**Kick-off: handheld circular saw for cutting steel**

Steel fixers and site fitters mostly cut plate and tube with abrasive discs, which throw sparks, burn paint and leave a burr. They need a corded, handheld circular metal cutting saw that runs a toothed blade and collects its own chips. We plan for 20,000 a year.

**Work and blade**
- Steel sheet, plate and sections 3 to 7 mm thick, and 50 mm square tube in one pass. Cutting depth must be at least 50 mm, and adjust down to 15 mm or less.
- It takes the 184.2 mm carbide blades on sale: 15.875 mm bore, 1.6 mm plate, 2 mm kerf, rated 5,800 rpm. Tooth speed 30 to 40 m/s.
- It cuts strips 20 to 150 mm wide parallel to an edge.
- The user changes the blade with ordinary hand tools.

**Use**
- Two hands: up to 150 N at the rear and 100 N at the front. A snagged tooth puts 6 Nm on the blade.
- Cuts of about a minute with pauses, through a site day, among hot steel chips.
- The user can see when the chips need emptying, and empties them without tools and without baring the blade.
- Some cuts start in the middle of a sheet.

**Limits**
- Mass 7 kg at most.
- To fit a van drawer: 460 mm long without the cord and its guard, and 320 mm wide with the edge guide off.
- 120 V, 60 Hz, from a 15 A two-wire outlet with no earth.
- IEC 62841-2-5. The blade must cover itself when lifted off the work, and one accidental squeeze must not start the saw.

**Our shop**
We make and assemble power tools. Our casting dies have no side cores, and we have no equipment to balance armatures or skim commutators.

# The design

## What blade, hands and plate ask for

- **Speed:** 30 to 40 m/s on 184.2 mm is 3,110 to 4,150 rpm. I take 3,500 rpm, or 33.8 m/s.
- **Snag:** 6 Nm at 92.1 mm radius is 65 N at the teeth.
- **Base caught on a step:** both hands push 150 + 100 = 250 N through the hinge.
- **Depth:** 50 mm leaves 92.1 - 50 = 42.1 mm between sole and arbor axis. Gear, case wall and base must all fit there.

## Fitting the drive above the sole

| Choice | Taken | Alternative | Why it loses |
|---|---|---|---|
| Motor | Across the blade, one spur pair; 290 mm wide | In line behind the hood, bevel gears | Base front to hood rear is 276 mm; a 161 mm motor makes 437 of 460, leaving 23 mm for a rear grip |
| Pinion | 10 teeth, gear of 51 | 14 teeth, gear of 71 | Gear radius 36.5 + gap 1.5 at the case's mouth + wall 2.5 + base 2 = 42.5 mm, over the 42.1 |
| Depth | Body swings on a front pin | Straight lift on two columns | Two guides and two clamps for at least 35 mm of lift |
| Chips | Metal box in the hood | Cloth bag | Hot steel chips scorch cloth |

The module is 1. A 17,850 rpm motor through 51/10 gives 3,500 rpm. Ten teeth would be undercut, so the pinion is shifted +0.45 and the gear -0.45, which keeps the centres at 30.5 mm.

At the gear, 6 Nm / 25.5 mm is 235 N, or 250 N with the radial part. On the pinion's 8.3 mm neck, 17.5 mm from mid-tooth, that bends at 250 × 17.5 / 56 = 78 MPa.

## Holding and changing the blade

Two 42 mm flanges sit on the arbor's flats under an M8 bolt. At 20 Nm the bolt pulls 20 / (0.2 × 0.008) = 12,500 N. With friction of 0.15 on two faces at 18 mm, the blade slips only at about 67 Nm. A sprung slide pushed onto flats of the motor shaft holds the drive while the bolt is turned.

## A guard that gets out of the way and comes back

At full depth the guard's nose travels from 47° below horizontal in front to about 21° below it behind: 112°. One more degree covers the body's tilt. A rib stops the guard at 115°.

The spring's rate is 0.18 N/mm. Stretched 24.3 mm, it pulls 4.4 N with the guard shut. The lip's inner corner slopes back 15°, so a sheet entered askew pushes the guard open. For cuts inside a sheet, a thumb lever beside the rear handle lifts the guard through a crank and link inside the hood.

## Chips out, teeth still covered

The rising teeth throw chips up the hood's front. A 30° ramp turns them through a port in the inner cover into a box under the stepped cover, where a window shows the level. One knob frees the lid. The inner cover has its own three screws and stays on.

At shallow settings the hood lifts off the base, so two baffles on the base, both the same stamping, screen the rising teeth, one on each side of the blade.

## Base, depth clamp and edge guide

The base is 311 x 140 mm. The hinge pin is 132.5 mm ahead of the arbor, and the body swings 21°. An M8 stud clamps the body to a slotted bracket 218 mm from the pin. A 100 N push at 57 mm on its lever gives 5.7 Nm, so about 3,560 N; two faces at 0.15 hold 1,070 N. Lifting the rear handle with 150 N, 332 mm from the pin, asks for 228 N.

The fence is welded to two arms that slide across the base, each clamped by a thumb screw.

## Power without an earth

At 1,200 W the motor draws 10 A. Its plastic housing and the rotor's insulating sleeve form the second insulation. The motor lead runs through the handle and a wire box outside the hood, clear of the chips. A safety button blocks the trigger until it is pushed. The fan draws air through the motor and out at the body's collar.

## Materials and processes

| Pieces | Material | Process, and what it asks |
|---|---|---|
| Body, bearing retainer, lower guard, inner and stepped covers | Aluminium A380 | Die casting; one straight pull, draft, stock in bored seats |
| Motor housing, handle halves, wire box, baffle ring | PA6-GF30 V0 | Moulding; even walls, side pins for the housing's brush holes |
| Fan, cord clamp, guard lever; knobs and side handle | PA6-GF30 | Moulding; the last two over steel bolts |
| Outer cover; window | PC-ABS V0; PC | Moulding |
| Safety button, guard bush | Acetal | Moulding |
| Soft grip; cord guard; bearing sleeve, guard stop | TPE; EPDM; NBR | Elastomer moulding; small undercuts only |
| Base, brackets, bridges, baffles, fence, depth lever, lock, crank, link | Steel DC01, 2 to 3 mm | Stamping; one thickness per piece, holes clear of bends |
| Guide arms | Steel S355, 2.5 mm | Stamping, hemmed end |
| Arbor, gear, motor shaft | 16MnCr5 | Turning, hobbed teeth, case hardening, grinding; room for the hob |
| Flanges | Sintered steel | Pressing, ground faces; no undercuts |
| Depth stud, link pin | C10C | Cold heading |
| Springs | Spring steel | Coiling |

**Bought:** blade, rotor and field, brushes and holders, trigger switch, cord and plug, bearings (6003, 6002, two 608), hinge pin, key, clips, screws and washers.

## Order of assembly

1. Weld brackets, baffles and bridges to the base; coat; ream the hinge ears in line.
2. Build the gear unit on its retainer, the armature on its shaft, and the field and brush holders in the housing. The armature goes out for skimming and balancing.
3. Fit armature, housing, brushes and gear unit to the body, then the guard and its spring.
4. Fit the left handle half, guard lever, flanges, blade and switch; close the handle; add the wire box.
5. Pin the saw to the base and fit the depth clamp.
6. Fit inner cover with its locking washers, lid, knob, side handle and edge guide.

## Check against the brief

| Target | Verdict |
|---|---|
| Depth at least 50, down to 15 mm | Met: 57.4 to 10.9 mm, so 50 mm tube takes one pass. Power for 7 mm plate to be tested |
| Blade fit; 30 to 40 m/s | Fit met. 33.8 m/s holds only at 17,850 rpm: the motor slows under load and has no speed control, so its maker's curve must stay within 15,900 to 21,100 rpm, or a control be added |
| Strips 20 to 150 mm | Met: 10 to 175 mm. The fence's flat starts 3.5 mm under the sole, so 3 mm plate bears on the end of the bend, and thinner sheet is guided poorly |
| Blade change | Met with a hex key and a 13 mm spanner, but slow: lid and inner cover come off first |
| 6 Nm snag | Met: the blade grips up to 67 Nm, and the gear's teeth see 235 / (12 × 0.35) = 56 MPa. Tightening the blade bolt against the lock loads the drive 20 / 6 times as much: 187 MPa in the teeth and 260 in the pinion's neck, about 390 with its notch, under the core's yield of some 590. The flanges see about 260 MPa at 20 Nm on the bolt, an estimate to be tested |
| 150 N and 100 N on the handles | Depth clamp holds: 1,070 N against 228. With the front hand 210 mm out, the hinge's far ear takes about 620 N and bends at 620 × 16 / 108 = 92 MPa, under DC01's yield of at least 140. Handle shells and side handle to be tested |
| Chips seen and emptied, blade covered | Met; the knob takes about 16 turns. Share caught: to be tested |
| Cuts inside a sheet | Met, by the thumb lever |
| Blade covers itself | The spring turns the guard shut with 4.4 N × 23 mm = 0.10 Nm; closing against friction and chips to be tested |
| 7 kg | Not shown: 6.5 kg is an estimate, too near the limit; the pieces' masses must be summed, and a saw weighed |
| 460 x 320 mm | Met: 409 x 290 mm |
| 15 A outlet | Met: 10 A |
| No earth; site duty | Insulation and heating to be tested |
| Two actions to start | Met: button, then trigger |
| IEC 62841-2-5 | Not met until the finger gap named below is closed; then to be tested. I estimate up to 24.7° of bare tooth tips with the guard shut, and the test house must confirm the limit |
| 20,000 a year | Processes suit it; not costed |

Trade-offs I accept, except where I name a change:

- The lip's slope bares about 5° more at the tooth roots, seen from the blade side.
- At shallow settings the user sights the line from the motor side. The front hand is on that side too, so the second baffle screens the rising teeth there, and takes some of the view. It stands 23.4 mm from the blade's middle: the guard's stop finger swings 20.8 mm out, and the hood's mouth ends at 26 mm. It also stands 3 mm further back than the other baffle; level with it, it would run about 1.7 mm into the hood's rounded front corner.
- Thin sheet entered more than 45° askew may need the thumb lever.
- Spur gears are louder than helical ones.
- The inner cover's screws have no locking patch, since they come out at each blade change. A cover shaken loose could bare or touch the blade, so wedge-locking washers, which stand reuse, sit under the heads.
- Missed: a test finger can reach the blade's rim where it enters the work. Above the sole, a shape for the baffles that keeps it out has to be worked out, and tried with the finger at every depth; below the sole only the guard can, and it must cover more, and swing as much further, if the test house finds the 24.7° over the limit. The model that follows doesn't have this gap closed, and it can't be released until it has.
- The armature's first critical speed is an estimated 24,000 rpm, to be tested. It runs at 17,850 rpm, and faster off load; if that comes near, the shaft must be stiffer.
- The cord clamp squeezes the cord by 14%; its hold needs a pull test.

design.py (build123d, millimetres) builds the pieces and their assembly, and ends with product, the parts list, where each made piece names the folder of its shop programs. Its other words: bodies: what moves as one, the first standing still; joins: how the copies of a body hold; joints: a tree, each at 0 in the pose drawn; after: joints that move first; holds_by: the pair that keeps a setting, or hand, or load; stops: copies that meet at the end of a range; loops: pins that close a linkage; couples: gears, screws, belts and cables; springs: their two ends; cables: drawn only; order: each copy with the way it comes from, and how far; show: about six seconds of the product at work; stands: false if it is held, hung or bolted down; comes_out: pulls right out; yearly: how many are made in a year; spec: the ratings, loads, sizes and flows of such a product; turn: leaves its place by turning. Part 1 of 3:

FILE: design.py
"""Handheld circular metal cutting saw, 184 mm."""
from functools import cache
from math import acos, copysign, cos, degrees, pi, radians, sin, sqrt, tan

from build123d import *

# Saw pieces lie about the arbor: X forward, Y up, Z toward the blade side, the blade at Z = 0.
# Base pieces stand on the sole: X forward, Y toward the motor, Z up.
SUB = Mode.SUBTRACT
WALL, SHEET, BEND, DRAFT = 2.5, 2, 1.5, 1.5
ARBOR_HEIGHT, LIFT = 37, 97  # above the sole and the floor; a degree short of the full depth of 57

# Hood: an outline is (radius, lower edge, radius of the front tip), and flares out about FLARE
FLARE, PIVOT = Vector(141, 23), Vector(132.5, -19)
RIM, RIM_Z, CROWN_AT, CROWN_R = (110, -29, 10), 24, (6, -2), 121
STEP = ((105, -28, 13), RIM_Z, (90, -22.5, 5), 42)
FACE = ((88, -21, 4), 42, (72, -15.5, 3), 60)
BACK = ((100, -28, 22), RIM_Z, (90, -24, 17), 45)
MOUTH = (-105, 100)  # where blade and guard leave the hood; at the rear it leaves no ledge that could catch the guard's nose
COVER_WALL, COVER_GAP = 2, 0.3
KNOB_AT, KNOB_D, KNOB_Z, KNOB_ANGLE, KNOB_BOLT_Z = Vector(16, 24), 53, 47, 107, 54
WINDOW = [(-25, 56, 8), (-56, 33, 45), (-60, -3.5, 10), (-17, -3.5, 5), (-28, 15, 35)]
INNER_Z, POST_Z, LINER = 11, 42, WALL + 0.5  # the inner cover, and how far its rim lies under the hood's skin
COVER_SCREWS = [Vector(102.5, 0).rotate(Axis.Z, 165), Vector(102.5, 0).rotate(Axis.Z, 95), Vector(111, -20)]
COVER_WASHER = (4.4, 7.6, 1.8)  # wedge-locking pair: bore, diameter, height
LID_SCREWS, LID_BOSS_Z = [KNOB_AT + (x, 0) for x in (-18, 18)], 37  # under the knob
CHUTE_ANGLE, CHUTE_SLOPE, CHUTE_R, SHIELD, PORT = 75, 30, 101.5, (-32, 35), (-15, 3)  # the chips' ramp, the wall between it and the teeth, and their way out

# Drive
MODULE, PINION_TEETH, GEAR_TEETH, SHIFT, BACKLASH = 1, 10, 51, 0.45, 0.06
PINION_TIP, GEAR_TIP = 12.6, MODULE * (GEAR_TEETH + 2 - 2 * SHIFT)  # the pinion is topped, for a land of 0.4
MOTOR_ANGLE, LOCK_ANGLE, LOCK_TRAVEL = 120, 48, 8
MOTOR_AT = Vector(MODULE * (PINION_TEETH + GEAR_TEETH) / 2, 0).rotate(Axis.Z, MOTOR_ANGLE)
BLADE_D, BLADE_BORE, BLADE_T, KERF, BLADE_TEETH = 184.2, 15.875, 1.6, 2, 36  # 7-1/4 in blade, 5/8 in bore
ARBOR_FLATS, FLANGE_D, FLANGE_HUB, FLANGE_Z, BOLT_Z = 13, 42, 22.5, -11, 9.5  # the inner flange's hub bears on the 6003's inner ring
OUTER_BEARING_Z, GEAR_Z, GEAR_WIDTH, GEAR_BORE, INNER_BEARING_Z = -21, -40.5, 12, 12, -50.5
OUTER_SEAT, INNER_SEAT, FAN_SEAT, PINION_ROOM = 34.98, 22, 32, 26  # bearings 6003, 608 and 6002
INNER_FLOOR, BORE_GROOVE = INNER_BEARING_Z - 0.4, (37, 1.6)  # the 608 floats; a DIN 472 circlip holds the 6003
KEY_W, KEY_L = 4, 10  # DIN 6885 key
LEAD_IN = (0.25, 0.7)  # depth and length of the chamfer that starts a press fit
ARBOR = [(BLADE_BORE - 0.03, FLANGE_Z - 0.3, 3.2), (17.01, OUTER_BEARING_Z, FLANGE_Z - 0.3), (21, OUTER_BEARING_Z, GEAR_Z + GEAR_WIDTH),  # diameter, root, tip
         (GEAR_BORE + 0.02, GEAR_Z + GEAR_WIDTH, INNER_BEARING_Z + 7), (8.006, INNER_BEARING_Z + 7, INNER_BEARING_Z)]
CASE_Z, CASE_D, CASE_FLOOR, RETAINER_Z, NOSE_D, NOSE_Z, CLIP_Z = -26, 55, -42.5, -22, 40, -5.1, -10
RETAINER_SCREWS = [Vector(34, 0).rotate(Axis.Z, a) for a in (65, 205, 335)]
FAN_BEARING_Z, LOCK_Z, COLLAR_Z, COLLAR_BORE, HOUSING_D, FAN_Z, FAN_L, BAFFLE_Z = -61, -64, -68, 85.4, 85, -70, 12, -86
FAN_BEARING_W, COLLAR_D, REGISTER_D = 9, 92, 88  # the housing's spigot sits in a register that is bored with the 6002's seat
FIELD_Z, FIELD_D, FIELD_SCREW_R, BRUSH_Z, END_BEARING_Z, HOUSING_END = (-112, -165), 79, 34.5, -198, -225, -229
SHAFT_D, FAN_BORE, ROTOR_BORE, SHAFT_FLATS, LOCK_FLATS, LOCK_TAB = 19, 17, 16, 15, (-67.5, -61.5), 14
PINION_Z, NECK_D, NECK_FILLET = (-28.5, -41), 8.3, 1.5
SHAFT = [(15.01, FAN_BEARING_Z, FAN_BEARING_Z + FAN_BEARING_W), (SHAFT_D, FAN_BEARING_Z, FAN_Z), (FAN_BORE, FAN_Z, FAN_Z - FAN_L), (ROTOR_BORE, FAN_Z - FAN_L, -210),
         (11, -210, END_BEARING_Z + 7), (8.006, END_BEARING_Z + 7, END_BEARING_Z)]
MOTOR_SCREW_ANGLES, AIR_OUTLETS = (76, 210, 330), (-13, 0, 13, 26, 153, 166, 179, 192, 257, 270, 283)
MOTOR_SCREWS = [Vector(51, 0).rotate(Axis.Z, a) for a in MOTOR_SCREW_ANGLES]
DUCT_ANGLE, DUCT_R, LUG_T = 101, 51, 10
HOLDER_D, HOLDER_BORE, HOLDER_SCREWS, HOLDER_TAP = 18, 18.25, [Vector(33.2, 0), Vector(-33.2, 0)], (-218, -207.5)

# Wire box, which leads from the handle to the motor outside the hood: X runs from the motor's axis along it
DUCT = Pos(MOTOR_AT) * Rot(Z=DUCT_ANGLE)
BOX_END, BOX_HALF, BOX_KNEE, BOX_SLOPE, BOX_EAR, BOX_EAR_Z, LEAD_X, LEAD_D = 94, 8.7, 64, 55, (74, -15), -36, 89, 6.5
BOX_SCREW, LEAD_AT = (DUCT * Pos(BOX_EAR)).position, (DUCT * Pos(LEAD_X, 0)).position

# Lower guard
GUARD_R, GUARD_LIP_R, GUARD_FROM, GUARD_TO, GUARD_SWING = 96.8, 72, 178, 313, 115
GUARD_NOSE = [(95.5, -0.5, 0.5), (93.5, -20, 0.5), (96.2, -21, 1.2), (97.3, -32, 1.2), (101.4, -31.5, 1.5), (97.7, -12.5, 10), (98.5, -0.5, 2)]  # short enough to pass inside the hood
LIP_RAMP, LIP_RAMP_R = 15, 93.5  # the lip's inner corner slopes back so many degrees, so that a sheet entered askew pushes the guard open
HUB_R, HUB_BORE, HUB_Z, FINGER_ANGLE, FINGER_HALF = 24.5, 42.6, -20.8, 94, 3
STOP_R, STOP_D, STOP_Z, SPACER_L = 76, 18, -24, 6  # the rubber stop stands clear of the link's swing
STOP_AT = Vector(STOP_R, FINGER_HALF + 0.15 + STOP_D / 2).rotate(Axis.Z, FINGER_ANGLE)
HOOK_GROOVE, CLIP_GROOVE = (3, 1.2), (4, 0.75)  # for the spring's hooks, and for DIN 6799 clips
SPRING_PEG, SPRING_POST, SPRING_Z = Vector(33, 0).rotate(Axis.Z, 157), Vector(98, 0).rotate(Axis.Z, 188), -17

# A thumb lever beside the handle lifts the guard through a crank and a curved link inside the hood
THUMB_AT, THUMB_ANGLE, THUMB_L, THUMB_Z, THUMB_PAD, BOSS_Z = Vector(-49, 83.5), 163, 75, -54, (30, 22), -47
JOURNAL_D, JOURNAL_SQUARE, CRANK_L, CRANK_ANGLE, CRANK_T = 12.2, 8.5, 51, 231, 2.5
LINK_W, LINK_BOW, LINK_Z, LINK_PIN, LINK_PLAY = 11, 26, -16, 5, 0.2
CRANK_Z, LINK_GRIP = LINK_Z - LINK_PLAY - CRANK_T, SHEET + CRANK_T + 2 * LINK_PLAY
CRANK_PIN, LINK_PEG = THUMB_AT + Vector(CRANK_L, 0).rotate(Axis.Z, CRANK_ANGLE), Vector(33, 0).rotate(Axis.Z, 127)

# Handle: corners (x, y, radius) of the frame, and how far the side after each corner is rounded over
HANDLE_HALF, HANDLE_R = 22, 110.5
FRAME = [(3, 122, 2), (-170, 142.5, 150), (-213.5, 134, 11), (-207.2, 113, 3), (-145, 120, 110), (-94, 104, 11), (-131, 60, 90), (-141, 19, 5),
         (-239.5, 19, 5), (-243, -15, 5), (-130, -18, 8), (-122, -29, 3), (-90, -29, 2), (3, 90, 2)]
FRAME_EDGES = [8, 8, 9, 4, 4, 4, 4, 6, 4, 3, 2, 0.3, 0.3, 0.3]
FRAME_ROUND = [(-0.05, 0), (0.35, 0.05), (0.62, 0.19), (0.83, 0.44), (0.95, 0.74), (1, 1)]
GRIP = [(6, -235, -197, 16.5, 0.62), (16, -235, -198, 16.5, 0.62), (26, -234, -199, 16.5, 0.62), (36, -232.5, -196, 16.5, 0.62),  # y, back, front, half width, fullness
        (46, -230.5, -190.5, 17, 0.62), (56, -228, -185.5, 17.5, 0.62), (66, -225.5, -181.5, 17.5, 0.62), (76, -222, -177.5, 18, 0.67),
        (86, -217.5, -167.5, 19, 0.75), (96, -211, -165.5, 20.3, 0.75), (106, -206, -163, 21.2, 0.75), (116, -205, -160.5, 21.5, 0.75),
        (126, -206, -158, 21.2, 0.75)]
PAD_T, PAD_HALF, PAD_PEGS = 2.5, 11, [(back, y) for y, back, *_ in (GRIP[3], GRIP[7], GRIP[10])]
LUG_ANGLES, LUG_R, LUG_HALF, LUG_Z, LUG_RIB_Z, HANDLE_SCREW_Z = (118, 150, 180), 122, 10, -5, -16, -8
LUGS = [Vector(LUG_R, 0).rotate(Axis.Z, a) for a in LUG_ANGLES]
HANDLE_SCREWS = [Vector(-112, 124), Vector(-171, 129), Vector(-207, 56), Vector(-182, -4)]
SWITCH_X, SWITCH_Y, SWITCH_HALF, TRIGGER_HALF, TRIGGER_TRAVEL = (-203, -176), (86, 102), 10, 7.5, 5
BUTTON_AT, BUTTON_Z, BUTTON_L, BUTTON_SEAT, BUTTON_TRAVEL = Vector(-186, 113), -13.5, 13.5, 18, 4.5
CORD_D, CORD = 7.5, Location((-241.2, 2, 0), (0, 0, -6))
CLAMP_X, CLAMP_PITCH, CLAMP_Z = 20, 17, 3
SIDE_HANDLE_AT, SIDE_HANDLE_Z, SIDE_HANDLE_L, SIDE_BOLT_Z = Vector(83.5, 60.5), -62, 148, -4

# Base, depth clamp and rip guide
BASE_X, BASE_Y, BASE_RIM, BASE_LIP, RELIEF = (-145, 166), (-44, 96), 8, 6, 4.5
BLADE_SLOT = ((-116, 104), (-12, 17))
BAFFLE_BACK = 3  # the motor side's baffle stands so much further back, clear of the hood's rounded front corner
BAFFLE_X, BAFFLE_Y, BAFFLE_H, BAFFLE_FOOT, BAFFLE_R = (52, 96), (-8, 23.4), 30, 16, 4  # one chip baffle stands between blade and inner cover, ahead of the guard's lip; the other between the guard's finger and the edge of the body's mouth
FRONT_LIPS, REAR_LIPS = [(-35, -2), (2, 50), (64, 87)], [(-35, 50), (64, 87)]
ARMS_X, ARM_W, ARM_T, ARM_Y, ARM_PLAY, THUMB_Y, BRIDGE_H, NUT_H = (-131, 151.5), 15, 2.5, (-109, 161), 0.5, 56, 6.5, 4.7
ARM_HEM, HEM_R = 22, SHEET + ARM_PLAY / 2  # the hem is open wide enough for the base and the fence's flange
ARM_TURN = ARM_Y[0] + ARM_T + HEM_R
FENCE_X, FENCE_Y, FENCE_H, FENCE_TOP, FENCE_HEM, FENCE_BEND = (-144, 166), -76, 25.5, 14, 16, 1
GUIDE_IN = ARM_TURN - BASE_Y[0] - RELIEF  # the arms' hems meet the base
EARS_Y, EAR_R, EAR_HOLE, PIN_D, PIVOT_HEIGHT = (3.7, 34.3), 9, 6.04, 6, ARBOR_HEIGHT + PIVOT.Y  # the ears are reamed in line after welding
PIN_L, PIN_SEAT, EAR_PLAY = 40, 5.98, 0.2  # an ISO 2338 pin, pressed into the body
DEPTH_R, DEPTH_ANGLE, DEPTH_RANGE, DEPTH_Z, DEPTH_T, DEPTH_FOOT, DEPTH_PLAY, LEVER_SWING = 218, 177, (-1, 20), -48, 3, 24, 0.6, 100.6
STUD_AT, STUD_L, STUD_SQUARE, LEVER_T, LEVER_L, PADDLE = PIVOT + Vector(DEPTH_R, 0).rotate(Axis.Z, DEPTH_ANGLE), 40, 8, 3, 68, (22, 16)

# Tapped holes of the body: (mouth, direction along Z, thread, length)
TAP_DRILL, LEAD_PAST = {4: 3.3, 5: 4.2, 8: 6.8}, {4: -5, 5: 6, 8: 3}  # how far a cast lead runs past the thread
BODY_TAPS = [*[(p + (0, 0, CASE_Z), -1, 5, 10) for p in RETAINER_SCREWS], *[(p, -1, 4, 13) for p in COVER_SCREWS],
             (STOP_AT + (0, 0, STOP_Z), -1, 5, 11.5), *[(MOTOR_AT + p + (0, 0, COLLAR_Z), 1, 5, 12) for p in MOTOR_SCREWS],
             (STUD_AT + (0, 0, DEPTH_Z), 1, 8, 15), (SIDE_HANDLE_AT + (0, 0, SIDE_HANDLE_Z), 1, 8, 18), (BOX_SCREW + (0, 0, BOX_EAR_Z), 1, 4, 9)]


def polar(r, angle):
    return Vector(r, 0).rotate(Axis.Z, angle)


def rect(x0, x1, y0, y1, r=0.5):
    return [(x0, y0, r), (x1, y0, r), (x1, y1, r), (x0, y1, r)]


def outline(corners, z=0, inset=0):
    """Anticlockwise outline through corners (x, y, radius), with all sides, or each side, moved in."""
    n, arcs = len(corners), []
    inset = inset if isinstance(inset, list) else [inset] * n
    points = [Vector(x, y, z) for x, y, _ in corners]
    for i, p in enumerate(points):
        a, b = (p - points[i - 1]).normalized(), (points[(i + 1) % n] - p).normalized()
        turn = a.cross(b).Z
        p = p + (b * inset[i - 1] - a * inset[i]) / turn
        reach = max(corners[i][2] - copysign(0.5, turn) * (inset[i - 1] + inset[i]), 0.4) * tan(acos(a.dot(b)) / 2)
        arcs.append(Edge.make_tangent_arc(p - a * reach, a, p + b * reach))
    return Wire([e for arc, after in zip(arcs, arcs[1:] + arcs[:1]) for e in (arc, Edge.make_line(arc @ 1, after @ 0))])


def pad(corners, root, tip, inset=0, draft=DRAFT):
    """Drafted prism that has the outline's size at its tip."""
    return Solid.make_loft([outline(corners, root, inset - abs(tip - root) * tan(radians(draft))), outline(corners, tip, inset)], ruled=True)


def post(at, d, root, tip, draft=DRAFT):
    """Drafted boss or core pin, d across at its tip."""
    plane = Plane(Vector(at) + (0, 0, root), x_dir=(1, 0, 0), z_dir=(0, 0, tip - root))
    length = abs(tip - root)
    return Solid.make_cone(d / 2 + length * tan(radians(draft)), d / 2, length, plane) if draft else Solid.make_cylinder(d / 2, length, plane)


def rod(d, z0, z1, at=(0, 0)):
    return post(at, d, z0, z1, 0)


def block(x0, x1, y0, y1, z0, z1):
    return Solid.make_box(x1 - x0, y1 - y0, z1 - z0, Plane((x0, y0, z0)))


def turned(*points):
    """Solid of revolution about Z through (radius, z)."""
    return Solid.revolve(Face(Wire.make_polygon([(r, 0, z) for r, z in points])), 360, Axis.Z)


def seat(d, root, tip):
    """Step of a shaft, with a lead-in at its tip."""
    return turned((0, root), (d / 2, root), (d / 2, tip - copysign(LEAD_IN[1], tip - root)), (d / 2 - LEAD_IN[0], tip), (0, tip))


def groove(at, z, d, width):
    return Pos(at) * Pos(Z=z) * make_ring(d, d + 3, width)


def tapped(mouth, way, d, length):
    """Blind thread with its drilled run-out."""
    r, depth = TAP_DRILL[d] / 2, length + d / 2
    return Pos(mouth) * turned((0, 0), (d / 2, 0), (d / 2, way * length), (r, way * length), (r, way * depth), (0, way * (depth + 0.6 * r)))


def hood_outline(r, floor, tip, z):
    way, reach = FLARE.normalized(), FLARE.length - r + tip
    centre = Vector(FLARE.X - sqrt(reach ** 2 - (FLARE.Y - floor - tip) ** 2), floor + tip)
    start, rear, foot = way * r, Vector(-sqrt(r * r - floor * floor), floor), Vector(centre.X, floor)
    touch = centre + (FLARE - centre).normalized() * tip
    nose = Edge.make_tangent_arc(foot, (1, 0, 0), touch)
    return Pos(Z=z) * Wire([Edge.make_three_point_arc(start, (0, r), rear), Edge.make_line(rear, foot), nose, Edge.make_tangent_arc(touch, nose % 1, start)])


def bulge(step, inset=0):
    """One rounded step of the hood, or what lies inset under its skin."""
    low, z0, high, z1 = step
    first, last, wires = radians(20), radians(80), []
    for k in range(6):
        a = last - (last - first + radians(3.3 * inset)) * (1 - k / 5)
        across, up = (cos(first) - cos(a)) / (cos(first) - cos(last)), (sin(a) - sin(first)) / (sin(last) - sin(first))
        r, floor, tip = (u + (v - u) * across for u, v in zip(low, high))
        wires.append(hood_outline(r - inset * cos(a), floor + inset * (0.5 + 0.5 * cos(a)), max(tip - inset, 1), z0 + (z1 - z0) * up - inset * sin(a) / sin(last)))
    return Solid.make_loft(wires)


@cache
def hood_rim(inset):
    """The rim that body and chip cover share, with the chip channel over its front half."""
    (r, floor, tip), top = RIM, RIM_Z - inset
    lean = [(z, inset + z * tan(radians(DRAFT))) for z in (-inset, top)]
    with BuildPart() as rim:
        with BuildSketch(Plane(CROWN_AT, x_dir=polar(1, -4), z_dir=polar(1, -94))):
            with BuildLine():
                crown = RadiusArc((CROWN_R - inset, -inset), (r - 7 - inset, top - 0.8), -27 + inset)
                Polyline(crown @ 1, (r - 20, top - 0.8), (r - 20, -inset), crown @ 0)
            make_face()
        revolve(axis=Axis(CROWN_AT, (0, 0, 1)), revolution_arc=100)
        add(pad(rect(-40, 3.3 + inset, 80, 140), RIM_Z + 1, -5, draft=1), mode=SUB)
        add(Solid.make_loft([hood_outline(r - t, floor + t, tip - t, z) for z, t in lean], ruled=True))
    return rim.part


@cache
def chip_cover_form(inset):
    under = COVER_WALL + COVER_GAP
    with BuildPart() as form:
        add([hood_rim(inset), bulge(STEP, inset), bulge(FACE, under + inset)])
        add(post(KNOB_AT, KNOB_D + 1 + 2 * (under + inset), FACE[3], KNOB_Z - COVER_WALL - inset, 2), mode=SUB)
    return form.part


def hood_mouth(z):
    return pad(rect(MOUTH[0] + 0.8, MOUTH[1], -45, -22, 1), -copysign(1, z), z)


def lid_pilots():
    return [post(p, 2.6, LID_BOSS_Z, KNOB_Z - COVER_WALL) for p in LID_SCREWS]


@cache
def chip_cover_casting():
    with BuildPart() as cover:
        add(chip_cover_form(0))
        add([chip_cover_form(WALL), hood_mouth(INNER_Z - 0.2)], mode=SUB)
        add([post(p, 8, KNOB_Z - COVER_WALL - 1, LID_BOSS_Z) for p in LID_SCREWS])
        add(pad(WINDOW, FACE[3], FACE[3] - COVER_WALL - 1.5, -2.2), mode=SUB)  # window rebate
        add([pad(WINDOW, FACE[3], 50, 2), rod(5.5, 40, 50, KNOB_AT), *lid_pilots()], mode=SUB)
    return cover.part


def make_chip_cover():
    with BuildPart() as cover:
        add(chip_cover_casting())
        add([rod(4, LID_BOSS_Z, KNOB_Z, p) for p in LID_SCREWS], mode=SUB)
    return cover.part


@cache
def outer_cover_form(inset):
    with BuildPart() as form:
        add(bulge(FACE, inset))
        add(post(KNOB_AT, KNOB_D + 1 + 2 * inset, FACE[3] + 1, KNOB_Z - inset, 2), mode=SUB)
    return form.part


def make_outer_cover():
    with BuildPart() as cover:
        add(outer_cover_form(0))
        add([outer_cover_form(COVER_WALL), pad(WINDOW, FACE[3] + 1, 56, -0.2), rod(5.5, 40, 50, KNOB_AT), *[rod(4.5, 40, 50, p) for p in LID_SCREWS]], mode=SUB)
    return cover.part


def make_window():
    seat, top = FACE[3] - COVER_WALL, FACE[3] - 0.2
    with BuildPart() as window:
        add([pad(WINDOW, seat - 1.5, seat, -2), pad(WINDOW, seat, top)])
        add(pad(WINDOW, seat - 1.5, top - 1.8, 1.8), mode=SUB)
    return window.part


@cache
def knob_form(inset):
    """A drum with two finger dishes beside a bar."""
    top, dish_r, dish_depth = FACE[3] + 1, 35, 9
    with BuildPart() as dishes:
        with Locations((0, 0, top + dish_r - dish_depth)):
            Sphere(dish_r + inset, rotation=(0, 90, 0))
        add(pad(rect(-40, 40, -5.2, 5.2), KNOB_Z, top + 1, inset, 4), mode=SUB)
    with BuildPart() as form:
        add(post((0, 0), KNOB_D - 0.7 - 2 * inset, KNOB_Z - inset, top - inset))
        add(dishes.part, mode=SUB)
    return form.part


def make_knob():
    with BuildPart() as knob:
        add(knob_form(0))
        add(knob_form(2), mode=SUB)
        add(post((0, 0), 11.5, FACE[3] - 0.5, KNOB_Z, 1) & knob_form(1))
        add(Pos(Z=KNOB_BOLT_Z) * make_hex_bolt(5, 25), mode=SUB)
    return knob.part

def chute(r0, r1, span, root, tip):
    """Drafted piece of a ring at the chip channel's end; span runs with the chips, from where their ramp crosses the blade's plane."""
    return (post((0, 0), 2 * r1, root, tip) - post((0, 0), 2 * r0, root, tip, -DRAFT)) & Rot(Z=CHUTE_ANGLE) * pad(rect(70, 140, *span), root, tip)


def ramp(under, over):
    """What lies between two heights above the face that turns the chips toward the chip box."""
    return Rot(Z=CHUTE_ANGLE) * Rot(X=CHUTE_SLOPE) * block(60, 150, -80, 80, under, over)


def chip_port():
    return [chute(CHUTE_R, 130, PORT, INNER_Z + 4, -1), chute(CHUTE_R, 130, (PORT[1] - 2, 40), INNER_Z + 4, -1) & ramp(-1, 40)]


def inner_cover_hollows():
    return [turned((0, INNER_Z), (17, INNER_Z), (11, INNER_Z + 5), (0, INNER_Z + 5)), post(KNOB_AT, 7, INNER_Z, POST_Z - 15, 3),
            pad(rect(-120, MOUTH[1], -45, 3), -1, INNER_Z)]  # the last lets blade and guard out

@cache
def inner_cover_casting():
    """The blade side of the fixed guard: its rim meets the body's, so the teeth stay shut in with the chip cover off."""
    top = INNER_Z + WALL
    with BuildPart() as room:
        add(hood_rim(LINER + WALL) & rod(320, -1, INNER_Z))
        add([chute(CHUTE_R - WALL, CHUTE_R, SHIELD, INNER_Z + 1, 0), chute(CHUTE_R - 1, 130, (0, 30), INNER_Z + 1, 0) & ramp(-1 - WALL, 40)], mode=SUB)
    with BuildPart() as cover:
        add(hood_rim(LINER) & rod(320, 0, top))
        add([room.part, *chip_port()], mode=SUB)
        add([*[post(p, 7.8, INNER_Z, 0) for p in COVER_SCREWS], Pos(COVER_SCREWS[2]) * pad(rect(-3.5, 3.5, -4.5, 0), INNER_Z, 0)])
        add([turned((0, top), (18, top), (12, top + 5), (0, top + 5)), post(KNOB_AT, 11.5, top, POST_Z, 2)])
        add([Pos(KNOB_AT) * Rot(Z=a) * pad(rect(4, 13, -0.9, 0.9), top, top + 14) for a in (0, 90, 150)])
        add([*inner_cover_hollows(), post(KNOB_AT, 3.1, POST_Z, POST_Z - 15), *[post(p, 4.4, 0, top, 1) for p in COVER_SCREWS]], mode=SUB)
    return cover.part


def make_inner_cover():
    with BuildPart() as cover:
        add(inner_cover_casting())
        add(rod(5, POST_Z - 16, POST_Z, KNOB_AT), mode=SUB)
    return cover.part


@cache
def body_form(inset):
    with BuildPart() as form:
        add([hood_rim(inset).mirror(Plane.XY), bulge(BACK, inset).mirror(Plane.XY)])
        hollow = Pos(SIDE_HANDLE_AT) * Rot(Z=36) * pad(rect(-14, 7.5, -7.5, 7.5, 7), -8, SIDE_HANDLE_Z + 22 + inset, inset)
        add(hollow if inset else post(SIDE_HANDLE_AT, 18, -8, SIDE_HANDLE_Z))
    return form.part


def open_stop():
    """The rib that the guard's finger meets when the guard is fully open."""
    return Rot(Z=FINGER_ANGLE - GUARD_SWING) * pad(rect(STOP_R - 30, STOP_R - 26, -FINGER_HALF - 7, -FINGER_HALF - 0.2, 1.5), -BACK[3], -13.2)


def body_notches():
    """What opens the rim: the mouth, and the room for the near hinge ear."""
    return [hood_mouth(CASE_Z) - open_stop(), pad(rect(PIVOT.X - EAR_R - 3, 150, -40, -6), 1, -EARS_Y[0] - EAR_PLAY)]


def body_lugs(play=0):
    """The handle's tabs, each tied down the hood's wall by two ribs."""
    rib = LUG_HALF - WALL / 2 - 0.2
    lug = [pad(rect(105, LUG_R + 6, -LUG_HALF, LUG_HALF, 3), 2 * play, LUG_Z, -play)]
    lug += [pad(rect(105, LUG_R + 2, y - WALL / 2, y + WALL / 2, 1), LUG_Z + 1, LUG_RIB_Z - play, -play, 1) for y in (-rib, rib)]
    return [Rot(Z=a) * shape for a in LUG_ANGLES for shape in lug]


def lead_in(at, d, mouth, way):
    """The cast cone that is left at the mouth of a bored bearing seat."""
    return post(at, d - 1.2, mouth, mouth + 2 * way, 30)


def body_pockets():
    """What is cored from the blade side: the gearcase, the arbor's bearing, and the holes for the handle screws."""
    return [post((0, 0), CASE_D - 1.6, CASE_Z, CASE_FLOOR), post(MOTOR_AT, PINION_ROOM - 4, CASE_Z, CASE_FLOOR - 2), post((0, 0), INNER_SEAT - 0.8, CASE_FLOOR, INNER_FLOOR),
            lead_in((0, 0), INNER_SEAT, CASE_FLOOR, -1), post((0, 0), 16, INNER_BEARING_Z, INNER_BEARING_Z - 1.5), *[post(p, 4.4, 0, LUG_Z) for p in LUGS]]


def body_cores():
    """What is cored from the motor side: the back of the chips' ramp, and the guard lever's bearing."""
    return [chute(CHUTE_R, 114.5, (-40, -WALL), -RIM_Z - 1, 0) & ramp(-40, -WALL), post(THUMB_AT, JOURNAL_D + 0.3, BOSS_Z, CRANK_Z - LINK_PLAY)]


def body_pilots(way):
    """Cast leads for the hinge hole and the threads, from one side."""
    leads = [post((p.X, p.Y), 0.76 * TAP_DRILL[d], p.Z, p.Z + way * (length + LEAD_PAST[d]), 1.3) for p, along, d, length in BODY_TAPS if along == way]
    return [*leads, post(PIVOT, PIN_D - 1.4, -sum(EARS_Y) / 2 - 16 * way, -sum(EARS_Y) / 2)]


@cache
def body_casting():
    back, lock = -BACK[3], Pos(MOTOR_AT) * Rot(Z=LOCK_ANGLE)
    with BuildPart() as room:
        add(body_form(WALL))
        add([post((0, 0), CASE_D + 6, back, CASE_Z), post(MOTOR_AT, 27, back, CASE_Z), Pos(PIVOT) * pad(rect(-6, 20, -20, 20), -RIM_Z, 3)], mode=SUB)
        add([post(p, 10, back, CASE_Z) for p in RETAINER_SCREWS], mode=SUB)
        add([post(p, 7.6, -RIM_Z, 0, 1) for p in COVER_SCREWS] + [Plane(p, x_dir=p, z_dir=(0, 0, 1)) * pad(rect(0, 9, -3, 3), -RIM_Z, 0, draft=1) for p in COVER_SCREWS[:2]], mode=SUB)
        add([post(STOP_AT, 13, back, STOP_Z), post(STUD_AT, 14, back, -25), post(SPRING_POST, 4, back, SPRING_Z + 3), post(THUMB_AT, JOURNAL_D + 5.5, back, CRANK_Z - LINK_PLAY),
             open_stop()], mode=SUB)
        add([chute(CHUTE_R - WALL, CHUTE_R, SHIELD, -RIM_Z, 0), chute(CHUTE_R - WALL, 130, (-45, 0), -RIM_Z, 0) & ramp(-40, 0)], mode=SUB)
    with BuildPart() as collar:
        add([post(MOTOR_AT, COLLAR_D, back, COLLAR_Z), *[post(MOTOR_AT + p, 9.6, back, COLLAR_Z, 1) for p in MOTOR_SCREWS]])
        add([post(MOTOR_AT, COLLAR_BORE - 1.2, COLLAR_Z, back), post(MOTOR_AT, REGISTER_D - 0.8, COLLAR_Z, LOCK_Z)], mode=SUB)
        add([Pos(MOTOR_AT) * Rot(Z=a) * pad(rect(44.5, 48, -3, 3), back, COLLAR_Z) for a in MOTOR_SCREW_ANGLES])
        add([Pos(MOTOR_AT) * Rot(Z=a) * pad(rect(40, 44, -1.2, 1.2), back, LOCK_Z) for a in (115, 243, 300)])  # they keep the baffle ring in the housing
        add([Pos(MOTOR_AT) * Rot(Z=a) * pad(rect(38, 50, -2.5, 2.5), COLLAR_Z, back - 4) for a in AIR_OUTLETS], mode=SUB)
        add([lock * pad(rect(36, 50, -8.2, 8.2), COLLAR_Z, LOCK_Z + SHEET + 0.1), lock * pad(rect(-50, -36, -2.2, 2.2), COLLAR_Z, LOCK_Z + SHEET + 0.1)], mode=SUB)
    with BuildPart() as body:
        add([body_form(0), post(PIVOT, 18, -RIM_Z, EAR_PLAY - EARS_Y[1]), pad(rect(-30, 30, -29.7, -22, 2), CASE_Z, back, draft=1)])
        add([*body_lugs(), post(THUMB_AT, JOURNAL_D + 6.6, -RIM_Z, BOSS_Z), post(BOX_SCREW, 8.5, -RIM_Z, BOX_EAR_Z)])
        add([collar.part, post(MOTOR_AT, FAN_SEAT + 5.5, back, FAN_BEARING_Z), post((0, 0), 27.5, back, INNER_BEARING_Z - 4), post(STUD_AT, 16, -RIM_Z, DEPTH_Z)])
        add([Rot(Z=MOTOR_ANGLE) * pad(web, back, INNER_BEARING_Z - 4) for web in (rect(0, MOTOR_AT.length, -8, 8), rect(-13.5, -2, -14.6, 14.6))])
        add([room.part, *body_notches()], mode=SUB)
        add(body_pockets() + body_cores() + body_pilots(-1) + body_pilots(1), mode=SUB)
        add([post(MOTOR_AT, PINION_ROOM, FAN_BEARING_Z, CASE_FLOOR - 2), post(MOTOR_AT, FAN_SEAT - 0.8, FAN_BEARING_Z, FAN_BEARING_Z + FAN_BEARING_W),
             lead_in(MOTOR_AT, FAN_SEAT, FAN_BEARING_Z, 1)], mode=SUB)
    return body.part


def make_body():
    with BuildPart() as body:
        add(body_casting())
        add([rod(CASE_D, CASE_Z, CASE_Z - 3), rod(INNER_SEAT, CASE_FLOOR, INNER_FLOOR)], mode=SUB)
        add([rod(FAN_SEAT, FAN_BEARING_Z, FAN_BEARING_Z + FAN_BEARING_W, MOTOR_AT), rod(REGISTER_D, COLLAR_Z, LOCK_Z, MOTOR_AT)], mode=SUB)
        add([tapped(*hole) for hole in BODY_TAPS] + [rod(PIN_SEAT, 0, -40, PIVOT), groove(SPRING_POST, SPRING_Z - HOOK_GROOVE[1] / 2, *HOOK_GROOVE)], mode=SUB)
    return body.part


@cache
def retainer_casting():
    with BuildPart() as retainer:
        add([post((0, 0), CASE_D + 5.6, CASE_Z, RETAINER_Z), post(MOTOR_AT, 27, CASE_Z, RETAINER_Z)])
        add([post(p, 15, CASE_Z, RETAINER_Z) for p in RETAINER_SCREWS])
        add(pad(rect(-5, 5, -CASE_D / 2 - 2.85, -20), CASE_Z, RETAINER_Z))  # flat for the gate
        add([post((0, 0), NOSE_D + 0.6, RETAINER_Z, NOSE_Z, 1), post((0, 0), CASE_D + 0.6, CASE_Z, CASE_Z - 2)])
        add([post((0, 0), 33.9, CASE_Z - 2, OUTER_BEARING_Z + 10, 1), post((0, 0), 29, OUTER_BEARING_Z + 10, NOSE_Z)], mode=SUB)
        add([post((0, 0), 48, CASE_Z - 2, CASE_Z), post(MOTOR_AT, 18, CASE_Z - 2, CASE_Z), lead_in((0, 0), OUTER_SEAT, CASE_Z, 1)], mode=SUB)
    return retainer.part


def make_retainer():
    r = NOSE_D / 2
    with BuildPart() as retainer:
        add(retainer_casting())
        add(turned((r, RETAINER_Z), (r, CLIP_Z), (r - 1.25, CLIP_Z), (r - 1.25, CLIP_Z + 1.85), (r, CLIP_Z + 1.85), (r, NOSE_Z), (r + 2, NOSE_Z), (r + 2, RETAINER_Z)), mode=SUB)  # DIN 471 groove
        add([rod(OUTER_SEAT, CASE_Z, OUTER_BEARING_Z + 10), rod(CASE_D + 3, CASE_Z, CASE_Z - 2) - rod(CASE_D - 0.04, CASE_Z, CASE_Z - 2)], mode=SUB)  # 6003 seat, spigot
        add(rod(BORE_GROOVE[0], OUTER_BEARING_Z, OUTER_BEARING_Z - BORE_GROOVE[1]), mode=SUB)
        with Locations([p + (0, 0, RETAINER_Z) for p in RETAINER_SCREWS]):
            CounterSinkHole(2.75, 5.7, 5, 90)
    return retainer.part


def guard_channel():
    """The room for the blade between the guard's dished back and its lip, (radius, z)."""
    return [(HUB_R, CLIP_Z), (GUARD_R - WALL, -6.5), (GUARD_R - WALL, 5.4), (GUARD_LIP_R, 6.6)]


@cache
def guard_casting():
    hub, corner, under, lip = guard_channel()
    heel, toe = polar(GUARD_LIP_R, GUARD_TO - LIP_RAMP), polar(LIP_RAMP_R, GUARD_TO)
    with BuildPart() as guard:
        with BuildSketch(Plane.XZ.rotated((0, 0, GUARD_FROM))):
            Polygon((HUB_R - 1, CLIP_Z), hub, corner, under, lip, (lip[0], lip[1] + 2.3), (GUARD_R - 0.4, under[1] + 2.3), (GUARD_R, corner[1]),
                    (GUARD_R - 0.2, corner[1] - WALL), (HUB_R - 1, CLIP_Z - WALL), align=None)
            fillet(vertices().sort_by(Axis.X)[-3:].sort_by(Axis.Y)[::2], 2)
        revolve(revolution_arc=GUARD_TO - GUARD_FROM)
        add(Plane(heel, x_dir=toe - heel, z_dir=(0, 0, 1)) * pad(rect(-5, 40, 0, 20), lip[1] + 3, 0), mode=SUB)  # the lip's lead-in
        add(Rot(Z=GUARD_TO) * pad(GUARD_NOSE, corner[1], under[1]))
        add(Rot(Z=(GUARD_FROM + GUARD_TO) / 2) * pad(rect(GUARD_R - 2, GUARD_R, -9, 9), corner[1], corner[1] + 2))  # flat for the gate
        add([post((0, 0), 2 * HUB_R - 0.6, CLIP_Z, HUB_Z), post(polar(9, 142), 58, CLIP_Z, CLIP_Z - WALL)])  # hub, stop finger with its web, and pegs for link and spring
        web = [(7, -22.5, 0.5), (STOP_R + 3, -4.5, 2), (STOP_R + 3, 4.5, 2), (7, 22.5, 0.5)]
        add([Rot(Z=FINGER_ANGLE) * pad(*form) for form in ((rect(22, STOP_R + 5, -FINGER_HALF, FINGER_HALF, 2), CLIP_Z, HUB_Z), (web, CLIP_Z, CLIP_Z - WALL))])
        add([post(LINK_PEG, 8, CLIP_Z - WALL, LINK_Z + SHEET + LINK_PLAY), post(LINK_PEG, LINK_PIN - 0.3, CLIP_Z - WALL, LINK_Z - 3), post(SPRING_PEG, 4, CLIP_Z - WALL, HUB_Z)])
        add(post((0, 0), HUB_BORE - 1.1, HUB_Z, CLIP_Z), mode=SUB)
    return guard.part


def make_guard():
    with BuildPart() as guard:
        add(guard_casting())
        add(rod(HUB_BORE, HUB_Z, CLIP_Z), mode=SUB)
        add([groove(SPRING_PEG, SPRING_Z - HOOK_GROOVE[1] / 2, *HOOK_GROOVE), groove(LINK_PEG, LINK_Z - LINK_PLAY - CLIP_GROOVE[1], *CLIP_GROOVE)], mode=SUB)
    return guard.part


def guard_lever_core():
    return post((0, 0), JOURNAL_D - 4.4, THUMB_Z - 9, CRANK_Z - 7)


def make_guard_lever():
    """A rimmed arm with a ribbed thumb pad, on a hollow journal that ends in a square."""
    arm, half = [(-9, -10, 9), (THUMB_L, -4, 3), (THUMB_L, 4, 3), (-9, 10, 9)], JOURNAL_SQUARE / 2
    with BuildPart() as lever:
        add(pad(arm, THUMB_Z, THUMB_Z - 9))
        add(pad(arm, THUMB_Z - 9, THUMB_Z - WALL, WALL), mode=SUB)
        add(pad(rect(THUMB_L - THUMB_PAD[0], THUMB_L - 1, -5.5, -3, 1), THUMB_Z, THUMB_Z - THUMB_PAD[1], draft=1))
        add([pad(rect(x - 0.8, x + 0.8, -7, -4, 0.7), THUMB_Z, THUMB_Z - THUMB_PAD[1] + 1, draft=1) for x in range(THUMB_L - THUMB_PAD[0] + 4, THUMB_L - 2, 4)])
        add([post((0, 0), JOURNAL_D + 4.5, THUMB_Z, BOSS_Z - LINK_PLAY), post((0, 0), JOURNAL_D, THUMB_Z, CRANK_Z)])
        add(pad(rect(-half, half, -half, half), CRANK_Z, CRANK_Z + CRANK_T - 0.2, draft=0.5).rotate(Axis.Z, CRANK_ANGLE - THUMB_ANGLE))
        add([guard_lever_core(), post((0, 0), 3.3, CRANK_Z + CRANK_T, CRANK_Z - 7, 0.55)], mode=SUB)
    return lever.part


def make_guard_crank():
    with BuildPart() as crank:
        extrude(Face(outline([(-9, -9.5, 9), (CRANK_L + 6.5, -6.2, 6), (CRANK_L + 6.5, 6.2, 6), (-9, 9.5, 9)])), CRANK_T, (0, 0, 1))
        with BuildSketch():
            RectangleRounded(JOURNAL_SQUARE + 0.15, JOURNAL_SQUARE + 0.15, 0.5)
            with Locations((CRANK_L, 0)):
                Circle((LINK_PIN + 0.15) / 2)
        extrude(amount=CRANK_T, mode=SUB)
    return crank.part


def make_guard_link():
    """Bowed, to clear the hub and the spring when the guard is open."""
    span = (LINK_PEG - CRANK_PIN).length
    with BuildPart() as link:
        with BuildSketch():
            SlotArc(Edge.make_three_point_arc((0, 0), (span / 2, LINK_BOW), (span, 0)), LINK_W)
            with Locations((0, 0), (span, 0)):
                Circle((LINK_PIN + 0.15) / 2, mode=SUB)
        extrude(amount=SHEET)
    return link.part


def make_link_pin():
    with BuildPart() as pin:
        add([rod(8, 0, 1.3), rod(LINK_PIN, 0, -LINK_GRIP - 2.2)])
        add(groove((0, 0), -LINK_GRIP - CLIP_GROOVE[1], *CLIP_GROOVE), mode=SUB)
    return pin.part


def make_guard_bush():
    with BuildPart() as bush:
        add([post((0, 0), HUB_BORE - 0.5, HUB_Z, CLIP_Z - 0.2, 0.55), rod(2 * HUB_R, HUB_Z - 0.9, HUB_Z)])
        add(post((0, 0), NOSE_D + 0.25, RETAINER_Z, CLIP_Z, 0.55), mode=SUB)
    return bush.part


def make_guard_stop():
    high, r = CLIP_Z - WALL - 0.7 - STOP_Z, STOP_D / 2
    with BuildPart() as stop:
        add(turned((4, 0), (r + 0.1, 0), (r - 0.1, high), (5, high), (4.85, SPACER_L), (3.9, SPACER_L)))
    return stop.part


def gear_outline(teeth, shift, outside):
    """Involute teeth of 20 degrees, the first on X."""
    pitch, pressure = MODULE * teeth / 2, radians(20)
    base, root, tip = pitch * cos(pressure), pitch + MODULE * (shift - 1.25), outside / 2
    involute = lambda r: tan(a := acos(base / r)) - a
    half = (pi / 2 + 2 * shift * tan(pressure) - BACKLASH / MODULE) / teeth + involute(pitch)
    flank = [(r, degrees(half - involute(r))) for r in (base + (tip - base) * (k / 4) ** 1.5 for k in range(5))]
    rising, falling = [polar(r, -a) for r, a in flank], [polar(r, a) for r, a in flank[::-1]]
    feet = [polar(root, -degrees(half) * 1.15), polar(root, degrees(half) * 1.15), polar(root, 360 / teeth - degrees(half) * 1.15)]
    tooth = [Edge.make_line(feet[0], rising[0]), Edge.make_spline(rising), Edge.make_line(rising[-1], falling[0]), Edge.make_spline(falling),
             Edge.make_line(falling[-1], feet[1]), Edge.make_line(feet[1], feet[2])]
    return Face(Wire([Rot(Z=360 * k / teeth) * e for k in range(teeth) for e in tooth]))


def flats(across, z0, z1):
    return [block(-12, 12, across / 2, 12, z0, z1), block(-12, 12, -12, -across / 2, z0, z1)]


def make_gear():
    with BuildPart() as gear:
        extrude(gear_outline(GEAR_TEETH, -SHIFT, GEAR_TIP), GEAR_WIDTH, (0, 0, 1))
        with Locations((0, 0, GEAR_WIDTH)):
            CounterSinkHole(GEAR_BORE / 2, GEAR_BORE / 2 + 0.5, counter_sink_angle=90)
        add(block(0, GEAR_BORE / 2 + 1.8, -KEY_W / 2, KEY_W / 2, 0, GEAR_WIDTH), mode=SUB)
    return gear.part


def make_key():
    with BuildPart() as key:
        with BuildSketch(Plane.YZ.offset(GEAR_BORE / 2 - 2.5)):
            with Locations((0, GEAR_Z + GEAR_WIDTH / 2 - 0.5)):
                SlotOverall(KEY_L, KEY_W, rotation=90)
        extrude(amount=KEY_W)
    return key.part

def make_arbor():
    with BuildPart() as arbor:
        add([shape(*step) for shape, step in zip((rod, seat, rod, seat, seat), ARBOR)])
        add(rod(14, GEAR_Z - 1.1, GEAR_Z) - rod(11.5, GEAR_Z - 1.1, GEAR_Z), mode=SUB)  # DIN 471 groove
        add([*flats(ARBOR_FLATS - 0.05, ARBOR[0][1], 5), make_key(), tapped(Vector(0, 0, ARBOR[0][2]), -1, 8, 15)], mode=SUB)
    return arbor.part

def make_motor_shaft():
    """Knurled under the fan and the rotor's stack; each is pressed on from the brush end, up to its own shoulder."""
    with BuildPart() as shaft:
        add([shape(*step) for shape, step in zip((seat, rod, seat, seat, rod, seat), SHAFT)])
        add(rod(NECK_D, SHAFT[0][2], PINION_Z[1]))
        fillet(edges().filter_by(GeomType.CIRCLE).sort_by(Axis.Z)[-3:-1].sort_by(SortBy.RADIUS)[0], NECK_FILLET)
        extrude(Pos(Z=PINION_Z[1]) * gear_outline(PINION_TEETH, SHIFT, PINION_TIP), PINION_Z[0] - PINION_Z[1], (0, 0, 1))
        add(flats(SHAFT_FLATS, *LOCK_FLATS), mode=SUB)
    return shaft.part


def flange_socket(z0, z1):
    return rod(BLADE_BORE + 0.1, z0, z1).cut(*flats(ARBOR_FLATS + 0.1, z0, z1))


def make_inner_flange():
    face = -BLADE_T / 2
    with BuildPart() as flange:
        add(turned((0, FLANGE_Z), (FLANGE_HUB / 2, FLANGE_Z), (FLANGE_HUB / 2, NOSE_Z + 0.6), (FLANGE_D / 2, NOSE_Z + 0.6), (FLANGE_D / 2, face), (15.5, face), (15, face - 0.6), (0, face - 0.6)))
        add(flange_socket(FLANGE_Z, 0), mode=SUB)
    return flange.part


def make_outer_flange():
    face = BLADE_T / 2
    with BuildPart() as flange:
        add(turned((4.25, BOLT_Z), (FLANGE_D / 2, BOLT_Z), (FLANGE_D / 2, face), (15.5, face), (15, face + 0.6), (4.25, face + 0.6)))
        add(flange_socket(0, ARBOR[0][2] + 0.5), mode=SUB)
    return flange.part


def make_blade():
    r, step = BLADE_D / 2, 360 / BLADE_TEETH
    tooth = [(r - 7, 0.7 - step), (r - 7, 3 - step), (r - 3, 4.5 - step), (r - 1.2, -1.3), (r - 5, -1.3), (r - 5, 0)]
    with BuildPart() as tip:  # carbide, with 14 degrees of clearance and bevelled corners
        with BuildSketch():
            Polygon(polar(r - 5, -1.3), polar(r - 0.5, -1.3), polar(r, 0), polar(r - 5, 0), align=None)
        extrude(amount=KERF / 2, both=True)
        chamfer(edges().filter_by(Plane.XY).group_by(Axis.X)[-1], 0.15)
    with BuildPart() as blade:
        with BuildSketch():
            Polygon([polar(radius, a + k * step) for k in range(BLADE_TEETH) for radius, a in tooth], align=None)
            Circle(BLADE_BORE / 2, mode=SUB)
        extrude(amount=BLADE_T / 2, both=True)
        with PolarLocations(0, BLADE_TEETH):
            add(tip.part)
    return blade.part


@cache
def housing_form(inset):
    """Barrel with a flat band down each side for the brushes, and a duct for the leads."""
    mouth, end = COLLAR_Z + inset, HOUSING_END + inset
    with BuildPart() as barrel:
        add(post((0, 0), HOUSING_D - 2 * inset, mouth, end, 0.9))
        fillet(edges().sort_by(Axis.Z)[0], 8 - inset)
    with BuildPart() as form:
        add([barrel.part, pad(rect(-44, 44, -13, 13, 4), mouth, end + 12, inset, 0.5)])
        add(Rot(Z=DUCT_ANGLE) * pad(rect(30, DUCT_R + 8, -BOX_HALF, BOX_HALF, 6.5), mouth, BAFFLE_Z - 16 + inset, inset))
    return form.part


def housing_screw_cores():
    pockets = [Rot(Z=a) * pad(rect(31.3, 39.6, -4.2, 4.2, 2), HOUSING_END - 1, FIELD_Z[1] - 18.5, draft=0.6) for a in (90, 270)]
    return pockets + [post(p, 4.4, HOUSING_END - 1, HOLDER_TAP[0], 0.6) + post(p, 2.9, *HOLDER_TAP, 0.6) for p in HOLDER_SCREWS]


@cache
def housing_moulding():
    floor, bosses = HOUSING_END + WALL, [(0, -FIELD_SCREW_R), (0, FIELD_SCREW_R)]
    with BuildPart() as towers:  # inner walls that carry the brush holders and the field's bosses
        add([Rot(Z=a) * pad(rect(29, 50, -6.5, 6.5, 3), HOUSING_END, FIELD_Z[1] - 16, draft=0.6) for a in (90, 270)])
        add([Rot(Z=a) * pad(rect(27, 50, -12.5, 12.5, 1), HOUSING_END, BRUSH_Z + 12, draft=0.5) for a in (0, 180)])
        add([Rot(Z=a) * pad(rect(29.3, 60, -9.9, 9.9, 1), BRUSH_Z + 12, HOUSING_END, draft=0.5) for a in (0, 180)], mode=SUB)
        add([Rot(Z=a) * pad([(28, -4, 0.5), (37.2, -4, 3.9), (37.2, 4, 3.9), (28, 4, 0.5)], HOUSING_END, HOLDER_TAP[1], draft=0.6) for a in (0, 180)])
    with BuildPart() as ribs:  # their crests centre the field, and lead it in
        add([Rot(Z=a) * pad(rect(37, 50, -0.7, 0.7), HOUSING_END, BAFFLE_Z, draft=0.55) for a in (45, 150, 225, 315)])
        r = FIELD_D / 2
        add(turned((0, HOUSING_END), (r - 0.7, HOUSING_END), (r, FIELD_Z[1]), (r, FIELD_Z[0]), (r + 0.8, BAFFLE_Z), (0, BAFFLE_Z)), mode=SUB)
    with BuildPart() as room:
        add(housing_form(WALL))
        add([towers.part, post((0, 0), 29.5, HOUSING_END, END_BEARING_Z + 8, 1)] + [post(p, 8, FIELD_Z[1] - 16, FIELD_Z[1], 0.6) for p in bosses], mode=SUB)
        add(ribs.part, mode=SUB)
    with BuildPart() as spigot:  # it centres the housing on the body, and keeps the blade lock in its notches
        add(post((0, 0), REGISTER_D - 0.18, COLLAR_Z, LOCK_Z - 0.2, 0.55))
        add([post((0, 0), 85.1, LOCK_Z, COLLAR_Z, 0.55), pad(rect(-50, 50, -13, 13), LOCK_Z, COLLAR_Z), Rot(Z=DUCT_ANGLE) * pad(rect(38, 50, -7.5, 7.5), LOCK_Z, COLLAR_Z)], mode=SUB)
    with BuildPart() as housing:
        add(housing_form(0))
        add([Rot(Z=a) * pad(rect(42, 56.5, -5.7, 5.7, 5), COLLAR_Z, COLLAR_Z - LUG_T) for a in MOTOR_SCREW_ANGLES])
        add([room.part, post((0, 0), 25, END_BEARING_Z + 8, floor, 0.5), *housing_screw_cores()], mode=SUB)
        add(spigot.part)
        add([post(p, 5.4, COLLAR_Z, COLLAR_Z - LUG_T, 0.5) for p in MOTOR_SCREWS] + [post(p, 3.2, FIELD_Z[1], FIELD_Z[1] - 18.5, 0.55) for p in bosses], mode=SUB)
        add(Rot(Y=90) * rod(HOLDER_BORE, -50, 50, (-BRUSH_Z, 0)), mode=SUB)
        with BuildSketch(Plane.XY.offset(floor)):  # air inlets
            with GridLocations(0, 6.5, 1, 9):
                Rectangle(52, 3.6)
            Circle(29.5, mode=Mode.INTERSECT)
            Circle(17, mode=SUB)
        extrude(amount=-WALL, mode=SUB)
    return housing.part


def make_motor_housing():
    with BuildPart() as housing:
        add(housing_moulding())
        add([rod(4, *HOLDER_TAP, p) for p in HOLDER_SCREWS], mode=SUB)
    return housing.part


def baffle_notch():
    """Room for the blade lock's spring."""
    return Rot(Z=LOCK_ANGLE) * pad(rect(-46, -36, -4.5, 4.5), LOCK_Z, LOCK_Z - 3, draft=3)


def make_baffle():
    with BuildPart() as baffle:
        add(turned((40.3, LOCK_Z - 0.2), (42.1, LOCK_Z - 0.2), (41.8, BAFFLE_Z), (26, BAFFLE_Z), (26, BAFFLE_Z + 1.8), (40, BAFFLE_Z + 1.8)))
        add(Rot(Z=DUCT_ANGLE) * pad(rect(41, 43.2, -7, 7), LOCK_Z - 0.2, LOCK_Z - 3))  # a key in the gap of the housing's spigot
        add(baffle_notch(), mode=SUB)
    return baffle.part


def make_fan():
    with BuildPart() as fan:
        add([rod(70, FAN_Z, FAN_Z - 2), post((0, 0), FAN_BORE + 6, FAN_Z, FAN_Z - FAN_L)])
        with PolarLocations(0, 16):
            add(pad(rect(19, 34.5, -0.6, 0.6, 0.45), FAN_Z - 2, FAN_Z - FAN_L, draft=1))
        Hole(FAN_BORE / 2 - 0.03)
    return fan.part


def make_rotor():
    """Wound lamination stack and commutator on an insulating sleeve."""
    # On its shaft the commutator is skimmed and the armature balanced; the shop has no such steps
    (front, back), bore = FIELD_Z, ROTOR_BORE / 2 - 0.02
    with BuildPart() as rotor:
        add(turned((bore, FAN_Z - FAN_L), (10, FAN_Z - FAN_L), (10, front + 17), (18, front + 15), (21, front), (23, front), (23, back), (21, back), (18, back - 15),
                   (11, back - 19), (11, BRUSH_Z + 10), (14, BRUSH_Z + 10), (14, BRUSH_Z - 10), (bore, BRUSH_Z - 10)))
    return rotor.part


def make_field():
    front, back = FIELD_Z
    with BuildPart() as field:
        with BuildSketch(Plane.XY.offset(back - 15)):
            for a in (-42, 138):
                SlotArc(Edge.make_circle(30.5, start_angle=a, end_angle=a + 84), 11)
        extrude(amount=front - back + 30)
        add(rod(FIELD_D, front, back))
        with BuildSketch(Plane.XY.offset(back)):
            Circle(23.5)
            RectangleRounded(20, 59, 5)
            with GridLocations(0, 2 * FIELD_SCREW_R, 1, 2):
                Circle(2.25)
        extrude(amount=front - back, mode=SUB)
    return field.part


def make_brush_holder():
    with BuildPart() as holder:
        add(rod(HOLDER_D, 16.5, 45))
        add([block(-5.6, 5.6, -3.35, 3.35, 0, 45), rod(14, 38, 45)], mode=SUB)
    return holder.part


def make_brush():
    with BuildPart() as brush:
        add(block(-5.5, 5.5, -3.25, 3.25, 13, 29))
        Cylinder(14, 20, rotation=(0, 90, 0), mode=SUB)
    return brush.part


def make_brush_cap():
    with BuildPart() as cap:
        add([rod(14, 40, 45), rod(17.5, 45, 47.5)])
        add(block(-6, 6, -0.7, 0.7, 45.5, 47.5), mode=SUB)
    return cap.part


def make_bearing_sleeve():
    with BuildPart() as sleeve:
        add(turned((8.5, 0), (12.6, 0), (12.7, 8.5), (10.7, 8.5), (10.7, 1.5), (8.5, 1.5)))  # squeezed a fifth between the 608 and its seat
    return sleeve.part


def lock_corners():
    """One side of the blade lock's outline, from its tail to its thumb tab."""
    return [(-50, 2), (-21, 2), (-21, 18), (26, 18), (40.1, 14), (40.1, 8)]


def make_blade_lock():
    side = lock_corners()
    with BuildPart() as lock:
        with BuildSketch():
            Polygon(*[(x, -y) for x, y in side], (60, -8), (60, 8), *side[::-1], align=None)
            Circle(SHAFT_D / 2 + 1, mode=SUB)
            Rectangle(LOCK_TRAVEL + SHAFT_D / 2, SHAFT_FLATS + 0.3, align=(Align.MIN, Align.CENTER), mode=SUB)
        extrude(amount=SHEET)
        extrude(Plane.XZ * folded((50, 1), (63, 1), (63, SHEET - LOCK_TAB)), 8, both=True)
    return lock.part
